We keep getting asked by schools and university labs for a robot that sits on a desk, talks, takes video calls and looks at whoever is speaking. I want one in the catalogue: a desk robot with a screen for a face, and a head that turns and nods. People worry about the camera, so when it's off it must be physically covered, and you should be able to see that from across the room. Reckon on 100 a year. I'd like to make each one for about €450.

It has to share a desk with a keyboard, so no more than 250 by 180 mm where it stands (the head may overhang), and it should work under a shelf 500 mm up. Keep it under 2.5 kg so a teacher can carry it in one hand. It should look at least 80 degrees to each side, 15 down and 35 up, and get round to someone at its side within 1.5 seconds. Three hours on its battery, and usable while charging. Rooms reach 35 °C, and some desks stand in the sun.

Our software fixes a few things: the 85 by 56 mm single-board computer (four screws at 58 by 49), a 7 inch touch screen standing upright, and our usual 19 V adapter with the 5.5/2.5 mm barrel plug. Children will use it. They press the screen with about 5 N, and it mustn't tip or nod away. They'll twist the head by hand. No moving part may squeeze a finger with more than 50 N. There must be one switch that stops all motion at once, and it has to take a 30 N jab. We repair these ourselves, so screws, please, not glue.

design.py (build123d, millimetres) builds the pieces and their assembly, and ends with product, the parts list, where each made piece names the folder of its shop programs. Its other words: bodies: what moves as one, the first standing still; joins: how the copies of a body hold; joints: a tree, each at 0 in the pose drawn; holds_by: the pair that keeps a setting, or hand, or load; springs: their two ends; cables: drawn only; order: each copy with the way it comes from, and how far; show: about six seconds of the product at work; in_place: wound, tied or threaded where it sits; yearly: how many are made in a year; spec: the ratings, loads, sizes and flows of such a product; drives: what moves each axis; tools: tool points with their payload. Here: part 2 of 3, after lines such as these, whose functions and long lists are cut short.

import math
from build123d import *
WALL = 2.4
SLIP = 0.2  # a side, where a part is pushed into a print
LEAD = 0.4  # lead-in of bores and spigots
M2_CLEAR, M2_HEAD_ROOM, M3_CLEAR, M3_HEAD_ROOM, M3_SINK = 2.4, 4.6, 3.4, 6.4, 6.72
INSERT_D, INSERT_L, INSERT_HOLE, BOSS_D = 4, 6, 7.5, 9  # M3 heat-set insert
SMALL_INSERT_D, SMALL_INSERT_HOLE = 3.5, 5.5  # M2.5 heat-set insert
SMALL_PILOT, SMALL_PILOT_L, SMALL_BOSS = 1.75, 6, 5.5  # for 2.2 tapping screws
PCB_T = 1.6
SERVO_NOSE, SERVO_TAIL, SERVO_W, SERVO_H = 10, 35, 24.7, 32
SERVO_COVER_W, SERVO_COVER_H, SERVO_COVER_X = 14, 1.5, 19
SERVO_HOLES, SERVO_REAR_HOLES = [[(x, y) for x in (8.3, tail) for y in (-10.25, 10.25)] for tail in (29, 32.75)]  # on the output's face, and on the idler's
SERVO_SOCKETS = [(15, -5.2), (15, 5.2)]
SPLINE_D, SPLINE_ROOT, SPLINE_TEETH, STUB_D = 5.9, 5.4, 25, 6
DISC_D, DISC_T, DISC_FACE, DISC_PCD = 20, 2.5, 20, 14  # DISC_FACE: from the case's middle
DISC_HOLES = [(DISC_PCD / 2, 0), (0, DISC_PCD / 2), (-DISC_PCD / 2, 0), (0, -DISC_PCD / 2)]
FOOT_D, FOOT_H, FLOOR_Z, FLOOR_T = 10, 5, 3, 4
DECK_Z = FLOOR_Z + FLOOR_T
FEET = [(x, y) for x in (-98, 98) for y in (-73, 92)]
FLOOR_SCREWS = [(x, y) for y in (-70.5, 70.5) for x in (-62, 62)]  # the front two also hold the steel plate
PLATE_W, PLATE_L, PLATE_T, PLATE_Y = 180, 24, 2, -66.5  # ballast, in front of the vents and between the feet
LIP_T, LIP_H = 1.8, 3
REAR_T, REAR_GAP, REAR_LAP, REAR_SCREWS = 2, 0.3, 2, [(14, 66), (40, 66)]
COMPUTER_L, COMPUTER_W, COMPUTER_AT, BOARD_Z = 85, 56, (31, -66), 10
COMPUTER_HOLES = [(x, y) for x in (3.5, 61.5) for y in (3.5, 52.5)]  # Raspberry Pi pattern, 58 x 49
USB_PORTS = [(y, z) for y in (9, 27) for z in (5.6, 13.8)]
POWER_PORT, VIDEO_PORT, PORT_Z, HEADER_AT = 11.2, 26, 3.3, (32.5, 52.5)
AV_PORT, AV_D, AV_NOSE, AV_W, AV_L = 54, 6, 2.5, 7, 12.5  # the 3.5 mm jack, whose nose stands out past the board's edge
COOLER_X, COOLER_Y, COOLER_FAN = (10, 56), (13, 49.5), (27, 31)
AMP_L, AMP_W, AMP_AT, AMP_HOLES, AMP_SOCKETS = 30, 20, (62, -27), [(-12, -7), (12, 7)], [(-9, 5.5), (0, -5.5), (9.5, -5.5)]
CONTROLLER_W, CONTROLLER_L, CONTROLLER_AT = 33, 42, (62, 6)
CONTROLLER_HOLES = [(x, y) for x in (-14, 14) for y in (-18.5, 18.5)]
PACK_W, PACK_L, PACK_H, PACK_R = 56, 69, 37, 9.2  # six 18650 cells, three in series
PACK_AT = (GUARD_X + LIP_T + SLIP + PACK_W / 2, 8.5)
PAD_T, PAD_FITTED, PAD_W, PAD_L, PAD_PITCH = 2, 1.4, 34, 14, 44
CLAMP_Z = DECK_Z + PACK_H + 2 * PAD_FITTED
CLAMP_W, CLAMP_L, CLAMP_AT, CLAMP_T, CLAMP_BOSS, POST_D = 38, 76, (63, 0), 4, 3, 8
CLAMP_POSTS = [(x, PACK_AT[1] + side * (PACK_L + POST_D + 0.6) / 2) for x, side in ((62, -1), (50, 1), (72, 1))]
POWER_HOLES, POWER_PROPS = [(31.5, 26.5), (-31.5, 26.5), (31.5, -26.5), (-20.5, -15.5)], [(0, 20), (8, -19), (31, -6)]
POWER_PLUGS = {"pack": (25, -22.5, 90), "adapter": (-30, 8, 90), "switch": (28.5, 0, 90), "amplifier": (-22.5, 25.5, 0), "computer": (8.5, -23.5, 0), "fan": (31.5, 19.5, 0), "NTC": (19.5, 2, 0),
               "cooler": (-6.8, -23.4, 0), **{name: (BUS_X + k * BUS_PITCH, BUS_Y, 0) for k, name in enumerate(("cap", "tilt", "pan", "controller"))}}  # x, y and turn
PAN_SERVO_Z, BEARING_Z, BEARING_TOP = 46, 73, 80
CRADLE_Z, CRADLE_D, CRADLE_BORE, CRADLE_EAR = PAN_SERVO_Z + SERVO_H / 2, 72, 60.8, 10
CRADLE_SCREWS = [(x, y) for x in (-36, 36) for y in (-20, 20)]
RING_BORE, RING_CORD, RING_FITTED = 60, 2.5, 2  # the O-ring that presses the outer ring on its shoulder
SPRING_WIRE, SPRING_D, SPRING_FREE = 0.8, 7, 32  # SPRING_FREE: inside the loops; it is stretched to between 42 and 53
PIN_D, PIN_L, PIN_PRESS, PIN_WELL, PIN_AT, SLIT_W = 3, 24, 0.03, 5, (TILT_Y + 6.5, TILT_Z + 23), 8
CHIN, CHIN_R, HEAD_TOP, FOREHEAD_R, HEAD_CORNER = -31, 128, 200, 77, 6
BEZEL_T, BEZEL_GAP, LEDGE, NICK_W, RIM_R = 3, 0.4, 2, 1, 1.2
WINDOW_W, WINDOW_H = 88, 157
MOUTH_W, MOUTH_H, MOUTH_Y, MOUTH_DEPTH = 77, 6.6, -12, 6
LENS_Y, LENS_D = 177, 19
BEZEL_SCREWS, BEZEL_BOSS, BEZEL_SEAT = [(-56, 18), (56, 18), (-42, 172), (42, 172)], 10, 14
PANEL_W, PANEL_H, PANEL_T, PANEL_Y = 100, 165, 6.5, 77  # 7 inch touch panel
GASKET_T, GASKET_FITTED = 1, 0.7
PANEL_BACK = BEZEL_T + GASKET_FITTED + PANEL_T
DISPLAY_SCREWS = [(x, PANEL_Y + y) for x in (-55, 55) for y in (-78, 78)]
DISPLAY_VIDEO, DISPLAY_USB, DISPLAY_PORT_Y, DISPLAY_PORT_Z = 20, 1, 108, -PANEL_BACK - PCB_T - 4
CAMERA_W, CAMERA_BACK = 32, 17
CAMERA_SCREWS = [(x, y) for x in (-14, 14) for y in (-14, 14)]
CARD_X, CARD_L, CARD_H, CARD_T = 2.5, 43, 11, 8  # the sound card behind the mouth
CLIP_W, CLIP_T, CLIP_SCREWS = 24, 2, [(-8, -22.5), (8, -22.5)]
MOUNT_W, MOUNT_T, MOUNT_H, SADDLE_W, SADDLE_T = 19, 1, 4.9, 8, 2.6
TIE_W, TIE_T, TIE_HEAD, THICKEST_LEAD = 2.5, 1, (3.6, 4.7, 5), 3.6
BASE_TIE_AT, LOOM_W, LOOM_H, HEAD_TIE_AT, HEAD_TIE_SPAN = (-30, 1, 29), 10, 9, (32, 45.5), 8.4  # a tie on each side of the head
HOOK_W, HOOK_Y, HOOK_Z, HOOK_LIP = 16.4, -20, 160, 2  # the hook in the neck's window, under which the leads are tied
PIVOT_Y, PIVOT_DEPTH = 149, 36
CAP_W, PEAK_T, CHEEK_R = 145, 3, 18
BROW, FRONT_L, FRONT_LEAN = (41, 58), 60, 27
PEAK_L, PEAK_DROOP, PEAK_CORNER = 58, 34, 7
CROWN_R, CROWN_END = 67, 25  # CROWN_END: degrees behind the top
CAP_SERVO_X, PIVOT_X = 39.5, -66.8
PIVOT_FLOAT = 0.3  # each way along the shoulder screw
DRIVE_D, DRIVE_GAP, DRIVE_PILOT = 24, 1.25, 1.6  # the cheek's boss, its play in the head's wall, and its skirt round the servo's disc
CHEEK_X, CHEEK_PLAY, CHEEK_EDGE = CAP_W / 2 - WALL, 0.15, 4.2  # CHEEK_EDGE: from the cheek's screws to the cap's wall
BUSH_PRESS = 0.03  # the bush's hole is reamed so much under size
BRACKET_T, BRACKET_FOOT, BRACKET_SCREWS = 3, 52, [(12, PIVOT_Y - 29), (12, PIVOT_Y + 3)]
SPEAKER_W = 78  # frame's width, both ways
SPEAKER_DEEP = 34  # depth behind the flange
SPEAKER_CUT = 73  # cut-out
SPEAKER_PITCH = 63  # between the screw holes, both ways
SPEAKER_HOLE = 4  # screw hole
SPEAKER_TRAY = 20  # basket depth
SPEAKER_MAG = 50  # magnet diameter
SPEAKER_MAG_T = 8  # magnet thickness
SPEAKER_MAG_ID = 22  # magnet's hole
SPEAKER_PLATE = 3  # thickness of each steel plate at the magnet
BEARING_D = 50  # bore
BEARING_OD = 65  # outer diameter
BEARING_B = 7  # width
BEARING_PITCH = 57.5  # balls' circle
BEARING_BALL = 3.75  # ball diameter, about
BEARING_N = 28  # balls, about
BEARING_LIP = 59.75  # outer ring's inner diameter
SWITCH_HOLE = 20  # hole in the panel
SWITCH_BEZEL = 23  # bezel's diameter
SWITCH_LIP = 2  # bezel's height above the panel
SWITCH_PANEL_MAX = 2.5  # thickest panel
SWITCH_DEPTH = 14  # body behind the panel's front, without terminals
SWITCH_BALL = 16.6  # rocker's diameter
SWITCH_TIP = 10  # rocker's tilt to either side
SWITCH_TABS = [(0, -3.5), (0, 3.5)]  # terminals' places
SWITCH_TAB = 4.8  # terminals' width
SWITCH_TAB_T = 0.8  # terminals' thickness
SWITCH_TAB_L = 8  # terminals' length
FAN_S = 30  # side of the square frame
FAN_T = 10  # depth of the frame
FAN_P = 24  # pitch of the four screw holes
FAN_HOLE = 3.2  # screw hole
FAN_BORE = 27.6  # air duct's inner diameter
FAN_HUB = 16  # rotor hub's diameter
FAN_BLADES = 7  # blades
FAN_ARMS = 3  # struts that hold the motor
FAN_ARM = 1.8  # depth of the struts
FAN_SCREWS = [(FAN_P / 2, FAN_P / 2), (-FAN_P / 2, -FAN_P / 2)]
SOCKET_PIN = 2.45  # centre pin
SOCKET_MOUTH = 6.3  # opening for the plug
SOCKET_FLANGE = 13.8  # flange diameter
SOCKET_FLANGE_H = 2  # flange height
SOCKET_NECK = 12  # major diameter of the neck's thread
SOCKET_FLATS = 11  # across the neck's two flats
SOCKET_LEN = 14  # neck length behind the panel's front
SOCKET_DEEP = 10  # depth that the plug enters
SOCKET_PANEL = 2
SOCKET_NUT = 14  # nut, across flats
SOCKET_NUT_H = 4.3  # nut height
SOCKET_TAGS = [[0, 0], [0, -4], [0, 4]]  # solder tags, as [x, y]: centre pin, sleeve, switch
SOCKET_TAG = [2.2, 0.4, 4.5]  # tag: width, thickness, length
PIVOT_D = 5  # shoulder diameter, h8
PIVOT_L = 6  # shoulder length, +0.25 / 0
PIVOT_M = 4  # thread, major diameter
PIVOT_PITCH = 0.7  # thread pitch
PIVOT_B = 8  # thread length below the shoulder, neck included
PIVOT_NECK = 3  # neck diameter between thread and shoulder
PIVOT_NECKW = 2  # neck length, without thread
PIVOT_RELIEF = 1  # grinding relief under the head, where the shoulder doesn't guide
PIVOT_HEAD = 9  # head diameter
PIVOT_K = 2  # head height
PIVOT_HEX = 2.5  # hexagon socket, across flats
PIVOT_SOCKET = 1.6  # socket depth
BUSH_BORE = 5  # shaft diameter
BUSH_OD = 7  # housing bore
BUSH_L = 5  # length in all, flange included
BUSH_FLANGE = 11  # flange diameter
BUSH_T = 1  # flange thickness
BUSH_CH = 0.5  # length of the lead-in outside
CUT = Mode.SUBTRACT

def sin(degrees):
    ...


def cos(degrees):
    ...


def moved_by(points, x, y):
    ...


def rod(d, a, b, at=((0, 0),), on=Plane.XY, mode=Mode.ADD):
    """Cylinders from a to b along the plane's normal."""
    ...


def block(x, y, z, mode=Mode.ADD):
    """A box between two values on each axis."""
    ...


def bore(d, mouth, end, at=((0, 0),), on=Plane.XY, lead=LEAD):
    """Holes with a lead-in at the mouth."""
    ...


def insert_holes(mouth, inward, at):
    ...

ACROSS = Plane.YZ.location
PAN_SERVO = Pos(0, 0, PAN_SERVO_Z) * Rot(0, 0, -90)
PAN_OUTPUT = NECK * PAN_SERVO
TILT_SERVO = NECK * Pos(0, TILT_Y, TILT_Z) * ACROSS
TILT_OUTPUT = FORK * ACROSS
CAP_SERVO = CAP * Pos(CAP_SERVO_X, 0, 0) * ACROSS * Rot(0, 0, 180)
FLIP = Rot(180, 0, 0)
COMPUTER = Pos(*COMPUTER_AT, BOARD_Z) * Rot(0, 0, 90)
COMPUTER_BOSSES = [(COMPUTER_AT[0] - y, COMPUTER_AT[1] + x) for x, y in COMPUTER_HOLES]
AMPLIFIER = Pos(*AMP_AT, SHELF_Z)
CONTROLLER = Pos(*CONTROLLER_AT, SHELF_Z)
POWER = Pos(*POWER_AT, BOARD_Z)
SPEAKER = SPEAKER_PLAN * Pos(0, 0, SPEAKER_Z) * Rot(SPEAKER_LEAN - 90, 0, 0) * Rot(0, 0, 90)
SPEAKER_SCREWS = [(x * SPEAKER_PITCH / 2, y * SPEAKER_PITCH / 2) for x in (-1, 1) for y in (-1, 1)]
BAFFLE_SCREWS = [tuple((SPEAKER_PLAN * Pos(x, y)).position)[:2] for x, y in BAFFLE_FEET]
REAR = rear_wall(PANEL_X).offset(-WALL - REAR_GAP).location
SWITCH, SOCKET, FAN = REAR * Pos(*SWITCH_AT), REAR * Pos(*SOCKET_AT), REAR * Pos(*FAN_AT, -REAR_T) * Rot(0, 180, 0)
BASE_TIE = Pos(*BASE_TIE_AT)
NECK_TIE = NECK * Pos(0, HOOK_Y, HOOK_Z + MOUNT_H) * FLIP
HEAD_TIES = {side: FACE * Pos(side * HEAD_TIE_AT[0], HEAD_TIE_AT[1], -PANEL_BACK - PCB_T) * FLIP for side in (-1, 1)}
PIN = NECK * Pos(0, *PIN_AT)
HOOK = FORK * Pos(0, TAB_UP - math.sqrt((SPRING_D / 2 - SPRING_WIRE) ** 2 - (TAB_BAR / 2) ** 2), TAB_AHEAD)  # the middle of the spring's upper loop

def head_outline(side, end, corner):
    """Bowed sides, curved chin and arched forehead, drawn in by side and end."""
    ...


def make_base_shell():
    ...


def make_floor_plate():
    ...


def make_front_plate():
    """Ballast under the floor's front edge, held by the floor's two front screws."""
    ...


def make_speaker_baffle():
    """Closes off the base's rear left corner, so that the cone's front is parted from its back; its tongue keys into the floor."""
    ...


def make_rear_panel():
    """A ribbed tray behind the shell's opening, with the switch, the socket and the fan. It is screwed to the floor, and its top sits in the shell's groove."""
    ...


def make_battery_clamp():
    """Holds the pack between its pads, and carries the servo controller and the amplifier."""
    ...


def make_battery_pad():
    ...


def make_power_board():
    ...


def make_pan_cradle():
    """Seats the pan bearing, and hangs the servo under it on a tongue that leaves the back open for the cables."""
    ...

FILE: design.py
def make_bezel():
    inset = WALL + BEZEL_GAP
    camera = moved_by(CAMERA_SCREWS, 0, LENS_Y)
    with BuildPart() as bezel:
        extrude(head_outline(inset, inset, HEAD_CORNER - inset), amount=BEZEL_T, dir=(0, 0, -1))
        with BuildSketch(Plane.XY.offset(-BEZEL_T)):  # the mouth's collar
            with Locations((0, MOUTH_Y)):
                SlotOverall(MOUTH_W + 4, MOUTH_H + 4)
        extrude(amount=BEZEL_T - MOUTH_DEPTH)
        with BuildSketch():
            Rectangle(WINDOW_W, WINDOW_H, align=(Align.CENTER, Align.MIN))
            with Locations((0, MOUTH_Y)):
                SlotOverall(MOUTH_W, MOUTH_H)
            with Locations((0, LENS_Y)):
                Circle(LENS_D / 2 + 0.3)
        extrude(amount=-MOUTH_DEPTH, mode=CUT)
        front = bezel.faces().sort_by(Axis.Z)[-1]
        mouth, window, lens = front.inner_wires().sort_by(Axis.Y)
        chamfer(lens.edges(), 1.5)
        chamfer(mouth.edges(), 0.6)
        chamfer(front.outer_wire().edges(), 0.3)
        for side in (-1, 1):  # ribs that locate the panel
            block((side * (PANEL_W / 2 + 0.3), side * (PANEL_W / 2 + 0.3 + LIP_T)), (DISPLAY_SCREWS[0][1], DISPLAY_SCREWS[1][1]), (-BEZEL_T, -BEZEL_T - 4))
            block((CARD_X + side * (CARD_L / 2 + SLIP), CARD_X + side * (CARD_L / 2 + SLIP + WALL)), (MOUTH_Y - 8, MOUTH_Y - 4), (-BEZEL_T, -MOUTH_DEPTH - 5))  # stops for the sound card
        rod(BOSS_D, -BEZEL_T, -BEZEL_BOSS, BEZEL_SCREWS)
        rod(BOSS_D - 1, -BEZEL_T, -PANEL_BACK, DISPLAY_SCREWS)
        rod(SMALL_BOSS, -BEZEL_T, -CAMERA_BACK, camera)
        rod(SMALL_BOSS, -BEZEL_T, -MOUTH_DEPTH - 3, CLIP_SCREWS)
        insert_holes(-BEZEL_BOSS, 1, BEZEL_SCREWS)
        bore(SMALL_INSERT_D, -PANEL_BACK, SMALL_INSERT_HOLE - PANEL_BACK, DISPLAY_SCREWS, lead=0.3)  # M2.5 screws leave room in the display's holes for the print's scatter
        rod(SMALL_PILOT, -CAMERA_BACK, SMALL_PILOT_L - CAMERA_BACK, camera, mode=CUT)
        rod(SMALL_PILOT, -MOUTH_DEPTH - 3, -BEZEL_T, CLIP_SCREWS, mode=CUT)
    return bezel.part


def make_screen_gasket():
    with BuildPart() as gasket:
        with BuildSketch():
            with Locations((0, PANEL_Y + 0.5)):
                RectangleRounded(PANEL_W - 1, PANEL_H - 1, 1)
            with Locations((0, WINDOW_H / 2)):
                RectangleRounded(WINDOW_W + 1, WINDOW_H, 0.5, mode=CUT)
        extrude(amount=-GASKET_T)
    return gasket.part


def make_card_clip():
    """Presses the sound card onto the mouth's collar through a foam pad."""
    low, high, back, foot = MOUTH_Y - CARD_H / 2 - SLIP, MOUTH_Y + CARD_H / 2 + SLIP, -MOUTH_DEPTH - CARD_T - PAD_FITTED, -MOUTH_DEPTH - 3
    with BuildPart() as clip:
        with BuildSketch(Plane.YZ):
            Polygon((low, foot), (low - 8, foot), (low - 8, foot - CLIP_T), (low - CLIP_T, foot - CLIP_T), (low - CLIP_T, back - CLIP_T), (high + CLIP_T, back - CLIP_T), (high + CLIP_T, back + 3.4), (high, back + 3.4), (high, back), (low, back), align=None)
        extrude(amount=CLIP_W / 2, both=True)
        rod(2.6, foot, foot - CLIP_T, CLIP_SCREWS, mode=CUT)
    return clip.part


def make_cap_bracket():
    """Holds the cap servo by the screws of its idle face."""
    face, low, high, top = CAP_SERVO_X - SERVO_H / 2, PIVOT_Y - SERVO_TAIL - 3, PIVOT_Y + SERVO_NOSE, -PIVOT_DEPTH - SERVO_W / 2
    with BuildPart() as bracket:
        with BuildSketch(Plane.XY.offset(-BRACKET_FOOT)):
            with Locations((BRACKET_SCREWS[0][0] - 6, low)):
                RectangleRounded(CAP_SERVO_X - 2, high - low, 3, align=(Align.MIN, Align.MIN))
        extrude(amount=top + BRACKET_FOOT)
        with BuildSketch(Plane.YZ.offset(face)) as cheek:
            with Locations((low, top - 1)):
                Rectangle(high - low - SERVO_NOSE - 4.5, SERVO_W + 4.5, align=(Align.MIN, Align.MIN))
            fillet(cheek.vertices().group_by(Axis.Y)[-1], 3)
            with Locations((PIVOT_Y - SERVO_SOCKETS[0][0], -PIVOT_DEPTH)):
                Rectangle(6, SERVO_W - 3, mode=CUT)  # for the plugs
                Rectangle(SERVO_TAIL - SERVO_SOCKETS[0][0] + 0.3, SERVO_COVER_W + 0.6, align=(Align.MAX, Align.CENTER), mode=CUT)  # keys the servo by its cover
            with Locations(*[(PIVOT_Y - x, y - PIVOT_DEPTH) for x, y in SERVO_REAR_HOLES]):
                Circle(M2_CLEAR / 2, mode=CUT)
        extrude(amount=-BRACKET_T)
        rod(M3_CLEAR, -BRACKET_FOOT, top, BRACKET_SCREWS, mode=CUT)
    return bracket.part


def cap_profile(wall):
    """Tail of the crown, its top, the start of its flat, and the brow, drawn in by wall."""
    slope = math.degrees(math.atan2(BROW[1], BROW[0]) - math.acos(CROWN_R / math.hypot(*BROW)))
    r, half, end = CROWN_R - wall, (90 - FRONT_LEAN - slope) / 2, CROWN_END + 2 * wall
    brow = (BROW[0] - wall * cos(slope + half) / cos(half), BROW[1] - wall * sin(slope + half) / cos(half))
    return (r * cos(end), -r * sin(end)), (r, 0), (r * cos(slope), r * sin(slope)), brow


def cap_side():
    """The cap as seen from its side, and the y and z of its peak's root and lower tip."""
    tail, top, flat, brow = cap_profile(0)
    root = (brow[0] - FRONT_L * cos(FRONT_LEAN), brow[1] + FRONT_L * sin(FRONT_LEAN))
    tip = (root[0] - PEAK_L * sin(PEAK_DROOP), root[1] + PEAK_L * cos(PEAK_DROOP))
    heel, under = [(u - PEAK_T * cos(PEAK_DROOP), v - PEAK_T * sin(PEAK_DROOP)) for u, v in (root, tip)]
    leave = CROWN_END + math.degrees(math.acos(CHEEK_R / CROWN_R))
    nape = (CHEEK_R * cos(leave), -CHEEK_R * sin(leave))
    with BuildSketch() as side:
        with BuildLine():
            ThreePointArc(tail, top, flat)
            Polyline(flat, brow, root, tip, under, heel, (-CHEEK_R, 0))
            RadiusArc((-CHEEK_R, 0), nape, -CHEEK_R)
            Line(nape, tail)
        make_face()
        fillet(side.vertices().sort_by_distance((*brow, 0))[0], WALL)
    return side.sketch, root, under


def cap_hollow(wall):
    tail, top, flat, brow = cap_profile(wall)
    chin = (brow[0] - (FRONT_L + 10) * cos(FRONT_LEAN), brow[1] + (FRONT_L + 10) * sin(FRONT_LEAN))
    with BuildSketch() as hollow:
        with BuildLine():
            ThreePointArc(tail, top, flat)
            Polyline(flat, brow, chin, (-2 * CHEEK_R, 0), (0, -CROWN_R), tail)
        make_face()
    return hollow.sketch


def cheek_screws():
    """Two places in the crown and one behind the front, each with its x toward the wall."""
    r, brow = CROWN_R - WALL - CHEEK_EDGE, cap_profile(WALL + CHEEK_EDGE)[3]
    return [Location((r * cos(angle), r * sin(angle), 0), angle) for angle in (-14, 32)] + [Location((brow[0] - 42 * cos(FRONT_LEAN), brow[1] + 42 * sin(FRONT_LEAN), 0), 90 - FRONT_LEAN)]


CHEEK_SCREWS = [(p.position.X, p.position.Y) for p in cheek_screws()]


def make_cap():
    """Front, crown, peak and the left cheek in one piece; the right cheek is let into its open side."""
    side, root, under = cap_side()
    with BuildPart() as room:
        extrude(Plane.YZ.offset(-CHEEK_X) * cap_hollow(WALL), amount=2 * CAP_W, dir=(1, 0, 0))
        for place in cheek_screws():  # bosses that grow out of the wall at a slope
            with BuildSketch(Plane(ACROSS * place).offset(CHEEK_X - BOSS_D)) as boss:
                with Locations((BOSS_D / 2, 0)):
                    SlotCenterToCenter(BOSS_D, BOSS_D)
            extrude(boss.sketch, amount=BOSS_D, dir=(1, 0, 0), mode=CUT)
            extrude(boss.sketch, amount=2 * BOSS_D, dir=Plane(ACROSS * place).x_dir * 0.8 - Vector(1, 0, 0), mode=CUT)
    with BuildPart() as cap:
        extrude(Plane.YZ * side, amount=CAP_W / 2, both=True)
        fillet([e for e in cap.edges() if abs(e.length - PEAK_T) < 0.01 and e.center().Z > root[1] + 1], PEAK_CORNER)
        fillet([e for e in cap.edges() if abs(e.center().X) > CAP_W / 2 - 0.01 or e.center().Z > under[1] - PEAK_CORNER and e.length > PEAK_T + 0.01], 1)
        add(room.part, mode=CUT)
        fillet(cap.edges().filter_by(Axis.X).sort_by_distance((0, *cap_profile(0)[0]))[0], 1)
        bore(INSERT_D, CHEEK_X, CHEEK_X - INSERT_HOLE, CHEEK_SCREWS, Plane.YZ, lead=0.3)
        rod(BUSH_FLANGE + 3, PIVOT_X - PIVOT_FLOAT - BUSH_T, -CHEEK_X, on=Plane.YZ)
        bore(BUSH_OD - BUSH_PRESS, PIVOT_X - PIVOT_FLOAT - BUSH_T, -CAP_W, on=Plane.YZ, lead=0.3)
    return cap.part


def make_cap_cheek():
    """The right cheek. Its boss reaches through the head's wall, and centres on the rim of the servo's disc."""
    disc, (side, root, _) = CAP_SERVO_X + DISC_FACE, cap_side()
    with BuildPart() as cheek:
        with BuildSketch(Plane.YZ.offset(CHEEK_X)):
            add(side)
            add(cap_hollow(WALL + CHEEK_PLAY), mode=Mode.INTERSECT)
            Rectangle(CAP_W, 2 * (root[1] - WALL), mode=Mode.INTERSECT)  # blunts the tip under the peak
        extrude(amount=WALL)
        chamfer(cheek.edges().group_by(Axis.X)[-1], LEAD)
        rod(DRIVE_D, disc - DRIVE_PILOT, CHEEK_X, on=Plane.YZ)
        bore(DISC_D + SLIP, disc - DRIVE_PILOT, disc, on=Plane.YZ, lead=0.6)
        rod(M3_HEAD_ROOM, disc, disc + WALL, on=Plane.YZ, mode=CUT)
        rod(M3_CLEAR, disc, CAP_W, DISC_HOLES + CHEEK_SCREWS, Plane.YZ, CUT)
    return cheek.part


# Units that the maker buys

def make_servo_case():
    half = SERVO_H / 2
    with BuildPart() as case:
        with BuildSketch():
            with Locations((-SERVO_NOSE, 0)):
                RectangleRounded(SERVO_NOSE + SERVO_TAIL, SERVO_W, 2, align=(Align.MIN, Align.CENTER))
        extrude(amount=half, both=True)
        with BuildSketch():  # gear cover and motor cover
            with Locations((SERVO_COVER_X, 0)):
                RectangleRounded(SERVO_TAIL - SERVO_COVER_X - 1, SERVO_COVER_W, 2, align=(Align.MIN, Align.CENTER))
        extrude(amount=half + SERVO_COVER_H, both=True)
        rod(STUB_D, -half, 0.5 - DISC_FACE)
        rod(SPLINE_D + 0.1, half / 2, half, mode=CUT)
        for side, holes in ((1, SERVO_HOLES), (-1, SERVO_REAR_HOLES)):
            rod(2, side * half, side * (half - 6.5), holes, mode=CUT)
        for x, y in SERVO_SOCKETS:
            block((x - 1.95 + PLUG_GRIP, x + 1.95), (y - 4.9, y + 4.9), (-half, 7 - half), CUT)
    return case.part


def spline():
    return [((SPLINE_D, SPLINE_ROOT)[k % 2] / 2 * cos(180 * k / SPLINE_TEETH), (SPLINE_D, SPLINE_ROOT)[k % 2] / 2 * sin(180 * k / SPLINE_TEETH)) for k in range(2 * SPLINE_TEETH)]


def make_servo_output():
    with BuildPart() as output:
        rod(SPLINE_D, SERVO_H / 4, SERVO_H / 2)
        with BuildSketch(Plane.XY.offset(SERVO_H / 2)):
            Polygon(*spline(), align=None)
        extrude(amount=DISC_FACE - 1 - SERVO_H / 2)
        rod(3, DISC_FACE - 8, DISC_FACE, mode=CUT)
    return output.part


def disc_blank():
    rod(DISC_D, DISC_FACE - DISC_T, DISC_FACE)
    rod(8, SERVO_H / 2 + 0.1, DISC_FACE)
    rod(3, SERVO_H / 2, DISC_FACE, DISC_HOLES, mode=CUT)


def make_servo_disc():
    with BuildPart() as disc:
        disc_blank()
        with BuildSketch(Plane.XY.offset(SERVO_H / 2)):
            Polygon(*spline(), align=None)
        extrude(amount=DISC_FACE - 1 - SERVO_H / 2, mode=CUT)
        rod(3.2, 0, DISC_FACE, mode=CUT)
    return disc.part


def make_idler_disc():
    with BuildPart() as disc:
        disc_blank()
        bore(STUB_D + 0.06, SERVO_H / 2 + 0.1, DISC_FACE, lead=0.3)
    return disc.part


# Plugs: width, height and length of the part that enters the socket, then of the part that stands out
USB_A, USB_C, USB_MICRO = ((12, 4.5, 9), (15, 7.6, 20)), ((8.3, 2.5, 6.5), (11, 6, 18)), ((6.9, 1.9, 5.4), (10, 6, 16))
HDMI, HDMI_MICRO = ((13.9, 4.5, 9), (19, 7.6, 22)), ((5.9, 2.3, 6), (10, 6.4, 20))
BUS, XT30, VH_2, MICRO_FIT = ((9.8, 3.9, 7), (9.8, 3.9, 1)), ((9, 4, 6.7), (10.2, 5.2, 9)), ((7, 7, 7.9), (8, 7.5, 7.1)), ((6.9, 3.4, 8.4), (6.9, 5.3, 7.4))
PH_2, PH_3, PH_4 = [((2 * ways + 0.6, 3.2, 4.5), (2 * ways + 1.8, 4.4, 2)) for ways in (2, 3, 4)]
XH_2, XH_8 = [((2.5 * ways + 1.2, 4.5, 5.5), (2.5 * ways + 2.3, 4.8, 2.8)) for ways in (2, 8)]
ZH_2, PICOBLADE, MICRO_LATCH = ((3.3, 2.3, 3), (4.5, 2.6, 1.1)), ((3, 2, 2.7), (4.2, 3.2, 1.5)), ((4.8, 2.5, 4.5), (5.8, 3.4, 2))
POWER_KINDS = {"pack": XT30, "adapter": MICRO_FIT, "switch": VH_2, "amplifier": XH_2, "computer": XH_8, "fan": ZH_2, "NTC": PICOBLADE, "cooler": MICRO_LATCH, **dict.fromkeys(("controller", "pan", "tilt", "cap"), BUS)}
AMP_KINDS = (PH_2, PH_3, XH_2)  # loudspeaker, line input, supply
SOCKET_FLOOR, HEADER_PLUG_H = 1.5, 14
PLUG_GRIP = 0.02  # the sockets' contacts press on them


def make_plug(kind):
    (w, h, inside), (grip_w, grip_h, outside) = kind
    with BuildPart() as plug:
        block((-w / 2, w / 2), (-h / 2, h / 2), (-inside, 0))
        with BuildSketch():
            RectangleRounded(grip_w, grip_h, grip_h / 4)
        extrude(amount=outside)
    return plug.part


def port(kind, *mouths, wall=0.6, behind=1):
    """Sockets for a kind of plug, z pointing out of each mouth."""
    w, h, deep = kind[0]
    with Locations(*mouths):
        Box(w + 2 * wall, h + 2 * wall, deep + behind, align=(Align.CENTER, Align.CENTER, Align.MAX))
        Box(w - PLUG_GRIP, h - PLUG_GRIP, deep, align=(Align.CENTER, Align.CENTER, Align.MAX), mode=CUT)


def make_board_socket(kind):
    with BuildPart() as socket:
        port(kind, Location(), behind=SOCKET_FLOOR)
    return socket.part


def upright(kind, x, y, turn=0):
    """The mouth of a socket that stands on a board."""
    return Pos(x, y, PCB_T + SOCKET_FLOOR + kind[0][2]) * Rot(0, 0, turn)


def circuit(width, length, holes, hole, centre=(0, 0), z=0):
    with BuildSketch(Plane.XY.offset(z)) as outline:
        with Locations(centre):
            RectangleRounded(width, length, 2.5)
        with Locations(*holes):
            Circle(hole / 2, mode=CUT)
    extrude(outline.sketch, amount=PCB_T)


TO_FRONT = Rot(90, 0, 0)  # a mouth that faces -y
USB_MOUTHS = [Pos(COMPUTER_L + 2, y, z) * ACROSS for y, z in USB_PORTS]
POWER_MOUTH, VIDEO_MOUTH = [Pos(x, -1.2, PORT_Z) * TO_FRONT for x in (POWER_PORT, VIDEO_PORT)]
HEADER_MOUTH = Pos(*HEADER_AT, PCB_T + 2.5)
AMP_MOUTHS = [upright(kind, *place) for kind, place in zip(AMP_KINDS, AMP_SOCKETS)]
MOUTHS = {name: POWER * upright(kind, *POWER_PLUGS[name]) for name, kind in POWER_KINDS.items()}
CONTROLLER_USB = Pos(-6, CONTROLLER_L / 2 + 1, PCB_T + 1.85) * Rot(-90, 0, 0)
CONTROLLER_BUS, CONTROLLER_TERMINAL = [Pos(-4, y, PCB_T + 8) for y in (-14, -7)], (5.5, CONTROLLER_L / 2, PCB_T + 4)
DISPLAY_MOUTHS = [Pos(x, DISPLAY_PORT_Y, DISPLAY_PORT_Z) * TO_FRONT for x in (DISPLAY_VIDEO, DISPLAY_USB)]
CAMERA_MOUTH = Pos(-5, -CAMERA_W / 2, -PCB_T - 2.2) * TO_FRONT
JACKS = [Pos(side * CARD_L / 2, 0, 0) * Rot(0, side * 90, 0) for side in (-1, 1)]
BUS_MOUTHS = [Pos(x, y, -SERVO_H / 2) * FLIP * Rot(0, 0, 90) for x, y in SERVO_SOCKETS]


def make_computer_board():
    with BuildPart() as board:
        circuit(COMPUTER_L, COMPUTER_W, COMPUTER_HOLES, 2.7, (COMPUTER_L / 2, COMPUTER_W / 2))
        block((22, 37), (25, 40), (PCB_T, PCB_T + 2))  # processor
        block((40, 50), (25, 40), (PCB_T, PCB_T + 2))  # memory
        block((-2, 13), (22.5, 33.5), (-1.4, 0))  # the 32 GB card in its holder
    return board.part


def make_computer_sockets():
    with BuildPart() as sockets:
        for y in {y for y, _ in USB_PORTS}:
            block((COMPUTER_L - 15, COMPUTER_L + 2), (y - 6.6, y + 6.6), (PCB_T, PCB_T + 15.6))
        port(USB_A, *USB_MOUTHS)
        block((COMPUTER_L - 19, COMPUTER_L + 2), (37.8, 53.7), (PCB_T, PCB_T + 13.5))  # network
        block((COMPUTER_L - 10, COMPUTER_L + 2), (39.8, 51.7), (PCB_T + 3, PCB_T + 11), CUT)
        port(USB_C, POWER_MOUTH, wall=PORT_Z - PCB_T - USB_C[0][1] / 2)
        port(HDMI_MICRO, VIDEO_MOUTH, Pos(13.5, 0, 0) * VIDEO_MOUTH, wall=PORT_Z - PCB_T - HDMI_MICRO[0][1] / 2)
        block((AV_PORT - AV_W / 2, AV_PORT + AV_W / 2), (0, AV_L), (PCB_T, PCB_T + AV_D + 0.2))  # sound and video jack, left free
        rod(AV_D, 0, AV_NOSE, [(AV_PORT, PCB_T + AV_D / 2 + 0.1)], Plane.XZ)
        rod(3.6, 1 - AV_L, AV_NOSE, [(AV_PORT, PCB_T + AV_D / 2 + 0.1)], Plane.XZ, CUT)
        with Locations((*HEADER_AT, PCB_T)):  # 40 pins at 2.54
            Box(50.8, 5, 2.5, align=(Align.CENTER, Align.CENTER, Align.MIN))
            with GridLocations(2.54, 2.54, 20, 2):
                Box(0.64, 0.64, 8.5, align=(Align.CENTER, Align.CENTER, Align.MIN))
    return sockets.part


def make_computer_cooler():
    """A finned sink with a 30 mm fan, on the processor and the memory."""
    with BuildPart() as cooler:
        block(COOLER_X, COOLER_Y, (PCB_T + 2, PCB_T + 10))
        with Locations((49, COOLER_FAN[1], PCB_T + 8)):
            with GridLocations(0, 4, 1, 8):
                Box(14, 2.4, 8, mode=CUT)
        rod(28, PCB_T + 4, PCB_T + 10, [COOLER_FAN], mode=CUT)
        rod(12, PCB_T + 4, PCB_T + 9.5, [COOLER_FAN])
        with Locations((*COOLER_FAN, PCB_T + 7)):
            with PolarLocations(9, 7):
                Box(8, 0.8, 5, rotation=(40, 0, 0))
    return cooler.part


def make_header_plug():
    """It covers the whole header; turned round, its key lands on the cooler."""
    with BuildPart() as plug:
        Box(51, 5, HEADER_PLUG_H, align=(Align.CENTER, Align.CENTER, Align.MIN))
        block((-2, 2), (0, 4), (0, HEADER_PLUG_H / 2))
        with GridLocations(2.54, 2.54, 20, 2):
            Box(0.64 - PLUG_GRIP, 0.64 - PLUG_GRIP, 6.5, align=(Align.CENTER, Align.CENTER, Align.MIN), mode=CUT)
    return plug.part


def make_amplifier():
    with BuildPart() as amplifier:
        circuit(AMP_L, AMP_W, AMP_HOLES, 2.4)
        for kind, mouth in zip(AMP_KINDS, AMP_MOUTHS):
            port(kind, mouth, behind=SOCKET_FLOOR)
        block((-4, 3), (0, 7), (PCB_T, PCB_T + 1.5))
        rod(6.3, PCB_T, PCB_T + 7.5, [(6.5, 1.5)])
    return amplifier.part


def make_servo_controller():
    x, y, z = CONTROLLER_TERMINAL
    with BuildPart() as controller:
        circuit(CONTROLLER_W, CONTROLLER_L, CONTROLLER_HOLES, 2.5)
        port(USB_C, CONTROLLER_USB)
        port(BUS, *CONTROLLER_BUS)
        block((x - 5, x + 5), (y - 7.5, y), (PCB_T, PCB_T + 10))  # screw terminal, left free: the board is fed by its bus lead
        block((-8, -2), (2, 8), (PCB_T, PCB_T + 1.2))
        rod(8, PCB_T, PCB_T + 10, [(8, 4)])
    return controller.part


def make_battery():
    with BuildPart() as pack:
        with BuildSketch(Plane.XZ):
            RectangleRounded(PACK_W, PACK_H, PACK_R, align=(Align.CENTER, Align.MIN))
        extrude(amount=PACK_L / 2, both=True)
        chamfer(pack.faces().filter_by(Axis.Y).edges(), 1)
    return pack.part


def make_display_panel():
    with BuildPart() as panel:
        block((-PANEL_W / 2, PANEL_W / 2), (PANEL_Y - PANEL_H / 2, PANEL_Y + PANEL_H / 2), (-PANEL_BACK, PANEL_T - PANEL_BACK))
    return panel.part

def make_display_board():
    back = -PANEL_BACK - PCB_T
    with BuildPart() as board:
        with BuildSketch(Plane.XY.offset(back)):
            with Locations((0, PANEL_Y)):
                Rectangle(PANEL_W, PANEL_H)
            for y in {y for _, y in DISPLAY_SCREWS}:
                with Locations((0, y)):
                    SlotCenterToCenter(2 * DISPLAY_SCREWS[-1][0], 7)
            with Locations(*DISPLAY_SCREWS):
                Circle(1.6, mode=CUT)
        extrude(amount=PCB_T)
        block((DISPLAY_USB - 4, DISPLAY_VIDEO + 7.5), (DISPLAY_PORT_Y + 1, DISPLAY_PORT_Y + 6), (back, back - 1.4))
        block((DISPLAY_USB - 4, DISPLAY_USB + 4), (DISPLAY_PORT_Y + 1, DISPLAY_PORT_Y + 6), (back, back - 2.6))
        port(HDMI, DISPLAY_MOUTHS[0])
        port(USB_MICRO, DISPLAY_MOUTHS[1])
        block((-38, -22), (105, 121), (back, back - 1.6))  # scaler
        block((-40, -32), (135, 143), (back, back - 1))  # touch controller
    return board.part


def make_display_flex():
    """The panel's 40-way flat cable and its socket, on the back of the board."""
    back = -PANEL_BACK - PCB_T
    with BuildPart() as flex:
        block((-44, -23), (PANEL_Y - PANEL_H / 2, 30), (back, back - 0.3))
        block((-46, -21), (30, 35), (back, back - 2))
    return flex.part


def make_camera_board():
    with BuildPart() as board:
        circuit(CAMERA_W, CAMERA_W, CAMERA_SCREWS, 2.3, z=-PCB_T)
        port(PH_4, CAMERA_MOUTH)
    return board.part


def make_camera_lens():
    front = CAMERA_BACK - 0.5
    with BuildPart() as lens:
        block((-7.5, 7.5), (-7.5, 7.5), (0, 7))
        rod(14, 7, front - 5)
        rod(LENS_D, front - 5, front)
        bore(LENS_D - 9, front, front - 2.5, lead=2.4)
        with Locations((0, 0, front - 6)):
            Sphere(5)
    return lens.part


def make_sound_card():
    with BuildPart() as card:
        with BuildSketch(Plane.YZ):
            RectangleRounded(CARD_H, CARD_T, 0.6)
        extrude(amount=CARD_L / 2, both=True)
        for jack in JACKS:
            rod(3.5 - PLUG_GRIP, 0, -14, on=Plane(jack), mode=CUT)
    return card.part


def make_jack(d, length):
    """A 3.5 mm plug under a round body."""
    with BuildPart() as jack:
        rod(3.5, -14, 0)
        rod(d, 0, length)
        chamfer(jack.edges().group_by(Axis.Z)[-1], 1)
        chamfer(jack.edges().group_by(Axis.Z)[0], 0.8)
        with Locations((0, 0, length / 3), (0, 0, 2 * length / 3)):
            Torus(d / 2, 0.4, mode=CUT)
    return jack.part


def make_tie_mount():
    """A self-adhesive plate with a saddle; the strap passes under it along x."""
    with BuildPart() as mount:
        with BuildSketch():
            RectangleRounded(MOUNT_W, MOUNT_W, 2)
        extrude(amount=MOUNT_T)
        block((-SADDLE_W / 2, SADDLE_W / 2), (-SADDLE_W / 2, SADDLE_W / 2), (MOUNT_T, MOUNT_H))
        block((-SADDLE_W, SADDLE_W), (-TIE_W / 2 - 0.5, TIE_W / 2 + 0.5), (MOUNT_T, MOUNT_H - SADDLE_T), CUT)
    return mount.part


def make_cable_tie(span, leads):
    """Closed round the saddle and the leads, as a flat loop."""
    high = SADDLE_T + leads
    with BuildPart() as tie:
        with BuildSketch(Plane.XZ):
            with Locations((0, MOUNT_H - SADDLE_T + high / 2)):
                RectangleRounded(span + 2 * TIE_T, high + 2 * TIE_T, 1 + TIE_T)
                RectangleRounded(span, high, 1, mode=CUT)
        extrude(amount=TIE_W / 2, both=True)
        with Locations((span / 2, 0, MOUNT_H - SADDLE_T + high / 2)):
            Box(*TIE_HEAD, align=(Align.MIN, Align.CENTER, Align.CENTER))
    return tie.part


def make_spring():
    r = (SPRING_D - SPRING_WIRE) / 2
    low, high = r - (SPRING_WIRE + PIN_D) / 2, (HOOK.position - PIN.position).length
    with BuildPart() as spring:
        rod(SPRING_D, low + r, high - r)
        rod(SPRING_D - 2 * SPRING_WIRE, low, high, mode=CUT)
        for z in (low + r, high - r - SPRING_WIRE):  # the last coil turns in to its loop
            block((-r, r), (-SPRING_WIRE / 2, SPRING_WIRE / 2), (z, z + SPRING_WIRE))
        with Locations(*[Pos(0, 0, z) * ACROSS for z in (low, high)]):
            Torus(r, SPRING_WIRE / 2)
    return spring.part


def make_pin():
    with BuildPart() as pin:
        rod(PIN_D, 0, PIN_L)
        chamfer(pin.edges().filter_by(GeomType.CIRCLE), 0.3)
    return pin.part


def make_o_ring():
    with BuildPart() as ring:
        Torus((RING_BORE + RING_CORD) / 2, RING_CORD / 2)
    return ring.part


def make_nut():
    with BuildPart() as nut:
        with BuildSketch():
            RegularPolygon(2.75, 6, major_radius=False)
            Circle(1.5, mode=CUT)
        extrude(amount=2.4)
    return nut.part


def make_fan_frame():
    with BuildPart() as frame:
        with BuildSketch():
            RectangleRounded(FAN_S, FAN_S, 2.5)
            Circle(FAN_BORE / 2, mode=CUT)
            with GridLocations(FAN_P, FAN_P, 2, 2):
                Circle(FAN_HOLE / 2, mode=CUT)
        extrude(amount=FAN_T)
        with BuildSketch():  # the motor's base and its struts
            Circle(FAN_HUB / 2)
            with PolarLocations((FAN_HUB + FAN_BORE) / 4, FAN_ARMS, -90):
                Rectangle((FAN_BORE - FAN_HUB) / 2 + 1, 2)
        extrude(amount=FAN_ARM)
        rod(FAN_HUB / 4, FAN_ARM, FAN_ARM + 0.4)
    return frame.part


def make_fan_rotor():
    low, high = FAN_ARM + 0.4, FAN_T - 0.5
    with BuildPart() as rotor:
        with Locations((0, 0, (low + high) / 2)):
            with PolarLocations((FAN_HUB + FAN_BORE) / 4 - 1, FAN_BLADES):
                Box((FAN_BORE - FAN_HUB) / 2 + 1, 0.7, high - low, rotation=(45, 0, 0))
        rod(FAN_HUB, low, high)
    return rotor.part


def make_foot():
    with BuildPart() as foot:
        Cone(0.42 * FOOT_D, FOOT_D / 2, FOOT_H, align=(Align.CENTER, Align.CENTER, Align.MAX))
    return foot.part


def make_insert(d, length):
    with BuildPart() as insert:
        rod(d + 1, 0, -length)
        rod(d, 0, -length, mode=CUT)
    return insert.part


def make_screw(d, length, head, height, key=0, dome=0.6):
    """With key, a hexagon socket; without, a cross recess."""
    with BuildPart() as screw:
        rod(d, 0, -length)
        chamfer(screw.edges().group_by(Axis.Z)[0], d / 8)
        rod(head, 0, height)
        fillet(screw.edges().group_by(Axis.Z)[-1], dome * height)
        with BuildSketch(Plane.XY.offset(height)):
            if key:
                RegularPolygon(key / 2, 6, major_radius=False)
            else:
                Rectangle(head / 2, d / 5)
                Rectangle(d / 5, head / 2)
        extrude(amount=-0.6 * height, mode=CUT)
    return screw.part


def make_countersunk_screw(length):
    with BuildPart() as screw:
        rod(3, 0, -length)
        Cone(1.5, M3_SINK / 2, M3_SINK / 2 - 1.5, align=(Align.CENTER, Align.CENTER, Align.MAX))
        with BuildSketch():
            RegularPolygon(1, 6, major_radius=False)
        extrude(amount=-1.1, mode=CUT)
    return screw.part


def make_speaker_frame():
    a, b = SPEAKER_CUT / 2 - 1.5, min(SPEAKER_MAG / 2 + 3, SPEAKER_CUT / 2 - 2)
    with BuildPart() as frame:
        with BuildSketch(Plane.XZ):  # 0.8 mm sheet, pressed to a bowl
            with BuildLine():
                Polyline((0, -SPEAKER_TRAY), (b, -SPEAKER_TRAY), (a + 0.9, 0), (a + 0.9, 0.8), (a, 0.8), (b - 0.9, -SPEAKER_TRAY + 0.8), (0, -SPEAKER_TRAY + 0.8), close=True)
            make_face()
        revolve(axis=Axis.Z)
        with PolarLocations((a + b) / 2, 4):
            with Locations((0, 0, -SPEAKER_TRAY * 0.48)):
                Box(12, SPEAKER_CUT * 0.42, SPEAKER_TRAY * 0.5, mode=Mode.SUBTRACT)  # windows behind the cone
        with BuildSketch():
            with BuildSketch(mode=Mode.PRIVATE) as rounds:
                Circle(SPEAKER_W / 2)
                with GridLocations(SPEAKER_PITCH, SPEAKER_PITCH, 2, 2):
                    Circle(SPEAKER_HOLE)
            make_hull(rounds.sketch.edges())
            Circle(a, mode=Mode.SUBTRACT)
            with GridLocations(SPEAKER_PITCH, SPEAKER_PITCH, 2, 2):
                Circle(SPEAKER_HOLE / 2, mode=Mode.SUBTRACT)
        extrude(amount=0.8)
        with Locations((0, 0, -SPEAKER_TRAY), (0, 0, -SPEAKER_TRAY - SPEAKER_PLATE - SPEAKER_MAG_T)):
            Cylinder(SPEAKER_MAG / 2 - 1, SPEAKER_PLATE, align=(Align.CENTER, Align.CENTER, Align.MAX))
        with Locations((0, 0, -SPEAKER_TRAY)):
            Cylinder(SPEAKER_MAG_ID / 2 - 2, SPEAKER_DEEP - SPEAKER_TRAY, align=(Align.CENTER, Align.CENTER, Align.MAX))  # the pole
    return frame.part


def make_speaker_magnet():
    with BuildPart() as magnet:
        with Locations((0, 0, -SPEAKER_TRAY - SPEAKER_PLATE)):
            Cylinder(SPEAKER_MAG / 2, SPEAKER_MAG_T, align=(Align.CENTER, Align.CENTER, Align.MAX))
            Cylinder(SPEAKER_MAG_ID / 2, SPEAKER_MAG_T, align=(Align.CENTER, Align.CENTER, Align.MAX), mode=Mode.SUBTRACT)
        chamfer(magnet.edges().filter_by(GeomType.CIRCLE), 0.5)
    return magnet.part


def make_speaker_cone():
    a, c, low, roll = SPEAKER_CUT / 2 - 1.5, SPEAKER_MAG_ID / 2 - 1.4, -SPEAKER_TRAY + 2.5, 0.08 * SPEAKER_W
    with BuildPart() as cone:
        with BuildSketch(Plane.XZ):  # edge, half-round roll, cone and dust cap: one curve drawn twice, 0.4 mm apart
            with BuildLine():
                for z in (0.8, 1.2):
                    Line((a + 1.5, z), (a - 0.5, z))
                    ThreePointArc((a - 0.5, z), (a - 0.5 - roll / 2, z + 0.35 * roll), (a - 0.5 - roll, z))
                    Line((a - 0.5 - roll, z), (c, low + z))
                    ThreePointArc((c, low + z), (c / 2, low + z + 0.26 * c), (0, low + z + 0.35 * c))
                Line((a + 1.5, 0.8), (a + 1.5, 1.2))
                Line((0, low + 0.35 * c + 0.8), (0, low + 0.35 * c + 1.2))
            make_face()
        revolve(axis=Axis.Z)
        with BuildSketch(Plane.XY.offset(0.8)):  # the card ring that holds the edge down
            Circle(SPEAKER_W / 2 - 0.5)
            Circle(a + 0.5, mode=Mode.SUBTRACT)
            with GridLocations(SPEAKER_PITCH, SPEAKER_PITCH, 2, 2):
                Circle(SPEAKER_HOLE, mode=Mode.SUBTRACT)
        extrude(amount=1.2)
    return cone.part


def make_speaker_terminals():
    inner = SPEAKER_MAG / 2 - 0.9
    long = min(SPEAKER_CUT / 2 - 0.8, SPEAKER_MAG / 2 + 8) - inner  # so that the tags pass the cut-out
    with BuildPart() as terminals:
        with Locations((0, -inner, -SPEAKER_TRAY)):
            Box(10, 2.8, 1, align=(Align.CENTER, Align.MAX, Align.MAX))  # fibre board under the bowl's floor
        with Locations((-3, -inner, -SPEAKER_TRAY - 1), (3, -inner, -SPEAKER_TRAY - 1)):
            Box(2.4, long, 0.5, align=(Align.CENTER, Align.MAX, Align.MAX))
    return terminals.part


def bearing_helper(bore, outer, lip):  # a ring with the balls' groove; lip is the diameter next to the balls at the top
    with BuildPart() as ring:
        with BuildSketch(Plane.XZ):
            with Locations(((bore + outer) / 4, BEARING_B / 2)):
                Rectangle((outer - bore) / 2, BEARING_B)
            chamfer(vertices(), BEARING_B * 0.04)
            with Locations((BEARING_PITCH / 2, BEARING_B / 2)):
                Circle(BEARING_BALL * 0.52, mode=Mode.SUBTRACT)
                Rectangle(lip - BEARING_PITCH, BEARING_B / 2, align=(Align.CENTER, Align.MIN), mode=Mode.SUBTRACT)
        revolve(axis=Axis.Z)
    return ring.part


def make_bearing_outer_ring():
    return bearing_helper(BEARING_PITCH + BEARING_BALL * 0.6, BEARING_OD, BEARING_LIP)


def make_bearing_inner_ring():
    return bearing_helper(BEARING_D, BEARING_PITCH - BEARING_BALL * 0.6, BEARING_PITCH + BEARING_BALL * 0.6)


def make_bearing_balls():
    with BuildPart() as balls:
        with BuildSketch(Plane.XZ):  # the cage, open towards the bottom
            with Locations((BEARING_PITCH / 2, BEARING_B / 2 + BEARING_BALL * 0.2)):
                Rectangle(BEARING_BALL * 0.35, BEARING_BALL * 0.8)
        revolve(axis=Axis.Z)
        with Locations((0, 0, BEARING_B / 2)):
            with PolarLocations(BEARING_PITCH / 2, BEARING_N):
                Sphere(BEARING_BALL / 2)
    return balls.part


def make_switch_body():
    r, down = SWITCH_HOLE / 2 - 0.15, (Align.CENTER, Align.CENTER, Align.MAX)
    with BuildPart() as body:
        Cylinder(SWITCH_BEZEL / 2, SWITCH_LIP, align=(Align.CENTER, Align.CENTER, Align.MIN))
        fillet(body.edges().group_by(Axis.Z)[-1], SWITCH_LIP / 2)
        Cylinder(r, SWITCH_DEPTH, align=down)
        with BuildSketch(Plane.XZ):
            for s in (-1, 1):
                with BuildLine():
                    Polyline((s * (r - 1), SLIP - REAR_T), (s * r, SLIP - REAR_T), (s * (r + 0.9), -SWITCH_PANEL_MAX - 0.4), (s * (r - 0.2), -SWITCH_DEPTH + 1), (s * (r - 1), -SWITCH_DEPTH + 1), close=True)
                make_face()
        extrude(amount=2.5, both=True)  # sprung wings, as they sit: their slope grips the hole's back edge
        Sphere(SWITCH_BALL / 2 + 0.2, mode=Mode.SUBTRACT)  # the seat that the rocker tips in
        with Locations(*[(x, y, 0.5 - SWITCH_DEPTH) for x, y in SWITCH_TABS]):
            Box(SWITCH_TAB, SWITCH_TAB_T, SWITCH_TAB_L + 0.5, align=down)
        with Locations(*[Location((x, y, 3 - SWITCH_DEPTH - SWITCH_TAB_L), (90, 0, 0)) for x, y in SWITCH_TABS]):
            Cylinder(SWITCH_TAB / 6, 2, mode=Mode.SUBTRACT)
    return body.part


def make_switch_rocker():
    r, up = SWITCH_BALL / 2, SWITCH_LIP - 0.2
    with BuildPart() as rocker:
        with Locations(Location((0, 0, 0), (SWITCH_TIP, 0, 0))):
            Sphere(r)  # a ball cut to a rocker, so that it tips in its seat without a gap
            with Locations((0, 0, -r / 2)):
                Box(2 * r, 2 * r, r, align=(Align.CENTER, Align.CENTER, Align.MAX), mode=Mode.SUBTRACT)
            for side, align in ((1, Align.MIN), (-1, Align.MAX)):
                with Locations(Location((0, 0, up), (side * SWITCH_TIP, 0, 0))):
                    Box(3 * r, 3 * r, 2 * r, align=(Align.CENTER, align, Align.MIN), mode=Mode.SUBTRACT)
            with Locations(Location((0, 0, up), (SWITCH_TIP, 0, 0))):
                with Locations((0, r / 2, 0)):
                    Box(r / 12, r / 3, 0.4, mode=Mode.SUBTRACT)  # I
            with Locations(Location((0, 0, up), (-SWITCH_TIP, 0, 0))):
                with Locations((0, -r / 2, 0)):
                    Torus(r / 6, r / 24, mode=Mode.SUBTRACT)  # O
    return rocker.part


def make_socket_body():
    with BuildPart() as body:
        Cylinder(SOCKET_NECK / 2, SOCKET_LEN, align=(Align.CENTER, Align.CENTER, Align.MAX))
        Box(SOCKET_NECK, SOCKET_FLATS, 2 * SOCKET_LEN, mode=Mode.INTERSECT)  # two flats keep it from turning
        Cylinder(SOCKET_FLANGE / 2, SOCKET_FLANGE_H, align=(Align.CENTER, Align.CENTER, Align.MIN))
        chamfer(body.edges().group_by(Axis.Z)[-1], 0.5)
        with Locations((0, 0, SOCKET_FLANGE_H)):
            Cylinder(SOCKET_MOUTH / 2, SOCKET_DEEP, align=(Align.CENTER, Align.CENTER, Align.MAX), mode=Mode.SUBTRACT)
    return body.part


def make_socket_metal():
    wide, thick, long = SOCKET_TAG
    with BuildPart() as metal:
        with Locations((0, 0, SOCKET_FLANGE_H - SOCKET_DEEP)):
            Cylinder(SOCKET_PIN / 2, SOCKET_DEEP - 1, align=(Align.CENTER, Align.CENTER, Align.MIN))
        fillet(metal.edges().group_by(Axis.Z)[-1], 0.3 * SOCKET_PIN)
        for x, y in SOCKET_TAGS:
            with Locations((x, y, -SOCKET_LEN - long / 2)):
                Box(wide, thick, long)
            with Locations(Location((x, y, -SOCKET_LEN - 0.65 * long), (90, 0, 0))):
                Cylinder(0.28 * wide, 2, mode=Mode.SUBTRACT)  # wire eye
    return metal.part


def make_socket_nut():
    with BuildPart() as nut:
        with BuildSketch(Plane.XY.offset(-SOCKET_PANEL)):
            RegularPolygon(SOCKET_NUT / 2, 6, major_radius=False, rotation=30)
            Circle(SOCKET_NECK / 2 + 0.02, mode=Mode.SUBTRACT)
        extrude(amount=-SOCKET_NUT_H)
    return nut.part


def make_pivot_screw():
    down = (Align.CENTER, Align.CENTER, Align.MAX)
    with BuildPart() as screw:
        with Locations((0, 0, PIVOT_L + PIVOT_K)):
            Cylinder(PIVOT_HEAD / 2, PIVOT_K, align=down)
        chamfer(screw.edges().group_by(Axis.Z)[-1], 0.04 * PIVOT_HEAD)
        with BuildSketch(Plane.XY.offset(PIVOT_L + PIVOT_K)):
            RegularPolygon(PIVOT_HEX / 2, 6, major_radius=False)
        extrude(amount=-PIVOT_SOCKET, mode=Mode.SUBTRACT)
        with Locations((0, 0, PIVOT_L)):
            Cylinder(0.47 * PIVOT_D, PIVOT_RELIEF, align=down)
        with Locations((0, 0, PIVOT_L - PIVOT_RELIEF)):
            Cylinder(PIVOT_D / 2, PIVOT_L - PIVOT_RELIEF, align=down)  # the ground shoulder
        chamfer(screw.edges().group_by(Axis.Z)[0], 0.03 * PIVOT_D)
        Cylinder(PIVOT_NECK / 2, PIVOT_NECKW, align=down)
        with Locations((0, 0, -PIVOT_NECKW)):
            Cylinder(PIVOT_M / 2, PIVOT_B - PIVOT_NECKW, align=down)  # the thread, at its major diameter
        chamfer(screw.edges().group_by(Axis.Z)[0], 0.6 * PIVOT_PITCH)
    return screw.part


def make_bush():
    with BuildPart() as bush:
        with Locations((0, 0, BUSH_T - BUSH_L)):
            Cylinder(BUSH_OD / 2, BUSH_L, align=(Align.CENTER, Align.CENTER, Align.MIN))
        chamfer(bush.edges().filter_by(GeomType.CIRCLE).sort_by(Axis.Z)[0], BUSH_CH, BUSH_CH * math.tan(math.radians(30)), reference=bush.faces().filter_by(GeomType.CYLINDER)[0])
        Cylinder(BUSH_FLANGE / 2, BUSH_T, align=(Align.CENTER, Align.CENTER, Align.MIN))
        Cylinder(BUSH_BORE / 2, 3 * BUSH_L, mode=Mode.SUBTRACT)
        rims = bush.edges().filter_by(GeomType.CIRCLE)
        chamfer(rims.group_by(Axis.Z)[-1].sort_by(SortBy.RADIUS)[0], 0.3 * BUSH_T)
        fillet(rims.group_by(Axis.Z)[-1].sort_by(SortBy.RADIUS)[-1], 0.2 * BUSH_T)
    return bush.part


def at(frame, points, z, flipped=False):
    """Places of screws or inserts whose heads face the frame's +z, or its -z if flipped."""
    return [frame * Pos(x, y, z) * Rot(180 * flipped, 0, 0) for x, y in points]


WORLD = Location()

if __name__ == "__main__":
    m3 = {length: make_screw(3, length, 5.7, 1.65, key=2, dome=0.85) for length in (6, 8, 10, 16)}
    m2 = make_screw(2, 8, 4, 1.6)
    tapping, insert = make_screw(2.2, 6.5, 4.2, 1.8), make_insert(3, INSERT_L)
    case, output, disc, bus_plug = make_servo_case(), make_servo_output(), make_servo_disc(), make_plug(BUS)
    pad, foot, usb_a, nut, bus_socket, amp_supply = make_battery_pad(), make_foot(), make_plug(USB_A), make_nut(), make_board_socket(BUS), make_plug(XH_2)
    small_insert, small_screw = make_insert(2.5, 4), make_screw(2.5, 6, 5, 2.1)
    floor_screw, speaker_screw, bezel_screw = make_countersunk_screw(10), make_screw(2.9, 6.5, 5.5, 2.4), make_screw(3, 10, 5.5, 3, key=2.5, dome=0.1)
    tie_mount, head_tie = make_tie_mount(), make_cable_tie(HEAD_TIE_SPAN, THICKEST_LEAD)
    bus_mouths = [MOUTHS[name] for name, kind in POWER_KINDS.items() if kind == BUS]
    assembly = Compound(children=[
        WORLD * make_base_shell(),  # Base shell-1
        *[p * insert for p in at(WORLD, FLOOR_SCREWS, DECK_Z, True) + at(WORLD, CRADLE_SCREWS, CRADLE_Z + CRADLE_EAR, True)],  # Base insert
        REAR * make_rear_panel(),  # Rear panel-1
        *[p * insert for p in at(WORLD, REAR_SCREWS, DECK_Z, True)],  # Panel insert
        SWITCH * make_switch_body(),  # Switch body-1
        SWITCH * make_switch_rocker(),  # Switch rocker-1
        SOCKET * make_socket_body(),  # Charging socket-1
        SOCKET * make_socket_metal(),  # Socket contacts-1
        SOCKET * make_socket_nut(),  # Socket nut-1
        FAN * make_fan_frame(),  # Fan frame-1
        FAN * make_fan_rotor(),  # Fan rotor-1
        *[p * m3[16] for p in at(FAN, FAN_SCREWS, -REAR_T, True)],  # Fan screw
        *[p * nut for p in at(FAN, FAN_SCREWS, FAN_T)],  # Fan nut
        CONTROLLER * make_servo_controller(),  # Servo controller-1
        *[p * tapping for p in at(CONTROLLER, CONTROLLER_HOLES, PCB_T)],  # Controller screw
        WORLD * make_floor_plate(),  # Floor plate-1
        WORLD * make_front_plate(),  # Front plate-1
        *[p * floor_screw for p in at(WORLD, FLOOR_SCREWS[:2], FLOOR_Z - PLATE_T, True) + at(WORLD, FLOOR_SCREWS[2:] + REAR_SCREWS + BAFFLE_SCREWS, FLOOR_Z, True)],  # Floor screw
        *[p * foot for p in at(WORLD, FEET, FOOT_H)],  # Foot
        *[p * insert for p in at(WORLD, CLAMP_POSTS, CLAMP_Z)],  # Post insert
        *[p * small_insert for p in at(WORLD, COMPUTER_BOSSES, BOARD_Z)],  # Computer insert
        SPEAKER * make_speaker_baffle(),  # Speaker baffle-1
        *[p * insert for p in at(WORLD, BAFFLE_SCREWS, DECK_Z, True)],  # Baffle insert
        SPEAKER * make_speaker_frame(),  # Speaker frame-1
        SPEAKER * make_speaker_magnet(),  # Speaker magnet-1
        SPEAKER * make_speaker_cone(),  # Speaker cone-1
        SPEAKER * make_speaker_terminals(),  # Speaker terminals-1
        *[p * speaker_screw for p in at(SPEAKER, SPEAKER_SCREWS, 0.8)],  # Speaker screw
        COMPUTER * make_computer_board(),  # Computer board-1
        COMPUTER * make_computer_sockets(),  # Computer sockets-1
        COMPUTER * make_computer_cooler(),  # Computer cooler-1
        *[p * small_screw for p in at(COMPUTER, COMPUTER_HOLES, PCB_T)],  # Computer screw
        *[COMPUTER * p * usb_a for p in USB_MOUTHS],  # USB-A plug
        CONTROLLER * CONTROLLER_USB * make_plug(USB_C),  # USB-C plug-1
        COMPUTER * VIDEO_MOUTH * make_plug(HDMI_MICRO),  # Micro HDMI plug-1
        COMPUTER * HEADER_MOUTH * make_header_plug(),  # Header plug-1
        AMPLIFIER * make_amplifier(),  # Amplifier-1
        *[p * tapping for p in at(AMPLIFIER, AMP_HOLES, PCB_T)],  # Amplifier screw
        AMPLIFIER * AMP_MOUTHS[0] * make_plug(PH_2),  # Speaker plug-1
        AMPLIFIER * AMP_MOUTHS[1] * make_plug(PH_3),  # Line plug-1
        *[p * amp_supply for p in (MOUTHS["amplifier"], AMPLIFIER * AMP_MOUTHS[2])],  # Amplifier plug
        *[Pos(*PACK_AT, z) * Pos(0, side * PAD_PITCH / 2, 0) * pad for z in (DECK_Z, CLAMP_Z - PAD_T) for side in (-1, 1)],  # Battery pad
        Pos(*PACK_AT, DECK_Z + PAD_FITTED) * make_battery(),  # Battery-1
        Pos(0, 0, CLAMP_Z) * make_battery_clamp(),  # Battery clamp-1
        *[p * m3[10] for p in at(WORLD, CLAMP_POSTS, CLAMP_Z + CLAMP_T)],  # Clamp screw
        POWER * make_power_board(),  # Power board-1
        *[p * tapping for p in at(POWER, POWER_HOLES, PCB_T)],  # Power board screw
        MOUTHS["pack"] * make_board_socket(XT30),  # Pack socket-1
        MOUTHS["adapter"] * make_board_socket(MICRO_FIT),  # Adapter socket-1
        MOUTHS["switch"] * make_board_socket(VH_2),  # Switch socket-1
        MOUTHS["amplifier"] * make_board_socket(XH_2),  # Amplifier socket-1
        MOUTHS["computer"] * make_board_socket(XH_8),  # Computer lead socket-1
        MOUTHS["fan"] * make_board_socket(ZH_2),  # Fan socket-1
        MOUTHS["NTC"] * make_board_socket(PICOBLADE),  # Thermistor socket-1
        MOUTHS["cooler"] * make_board_socket(MICRO_LATCH),  # Cooler socket-1
        *[p * bus_socket for p in bus_mouths],  # Bus socket
        MOUTHS["pack"] * make_plug(XT30),  # Pack plug-1
        MOUTHS["adapter"] * make_plug(MICRO_FIT),  # Adapter plug-1
        MOUTHS["switch"] * make_plug(VH_2),  # Switch plug-1
        MOUTHS["computer"] * make_plug(XH_8),  # Computer lead plug-1
        MOUTHS["fan"] * make_plug(ZH_2),  # Fan plug-1
        MOUTHS["NTC"] * make_plug(PICOBLADE),  # Thermistor plug-1
        MOUTHS["cooler"] * make_plug(MICRO_LATCH),  # Cooler plug-1
        *[p * tie_mount for p in HEAD_TIES.values()],  # Tie mount
        BASE_TIE * make_cable_tie(LOOM_W, LOOM_H),  # Base cable tie-1
        NECK_TIE * make_cable_tie(HOOK_W + 2 * SLIP, THICKEST_LEAD),  # Neck cable tie-1
        *[p * head_tie for p in HEAD_TIES.values()],  # Head cable tie
        WORLD * make_pan_cradle(),  # Pan cradle-1
        *[p * m3[16] for p in at(WORLD, CRADLE_SCREWS, CRADLE_Z, True)],  # Cradle screw
        Pos(0, 0, BEARING_Z) * make_bearing_outer_ring(),  # Bearing outer ring-1
        Pos(0, 0, BEARING_Z) * make_bearing_balls(),  # Bearing balls-1
        Pos(0, 0, BEARING_Z) * make_bearing_inner_ring(),  # Bearing inner ring-1
        Pos(0, 0, BEARING_TOP + RING_FITTED / 2) * make_o_ring(),  # Bearing O-ring-1
        *[p * case for p in (PAN_SERVO, TILT_SERVO, CAP_SERVO)],  # Servo case
        *[p * output for p in (PAN_OUTPUT, TILT_OUTPUT, CAP_SERVO)],  # Servo output
        *[p * disc for p in (PAN_OUTPUT, TILT_OUTPUT, CAP_SERVO)],  # Servo disc
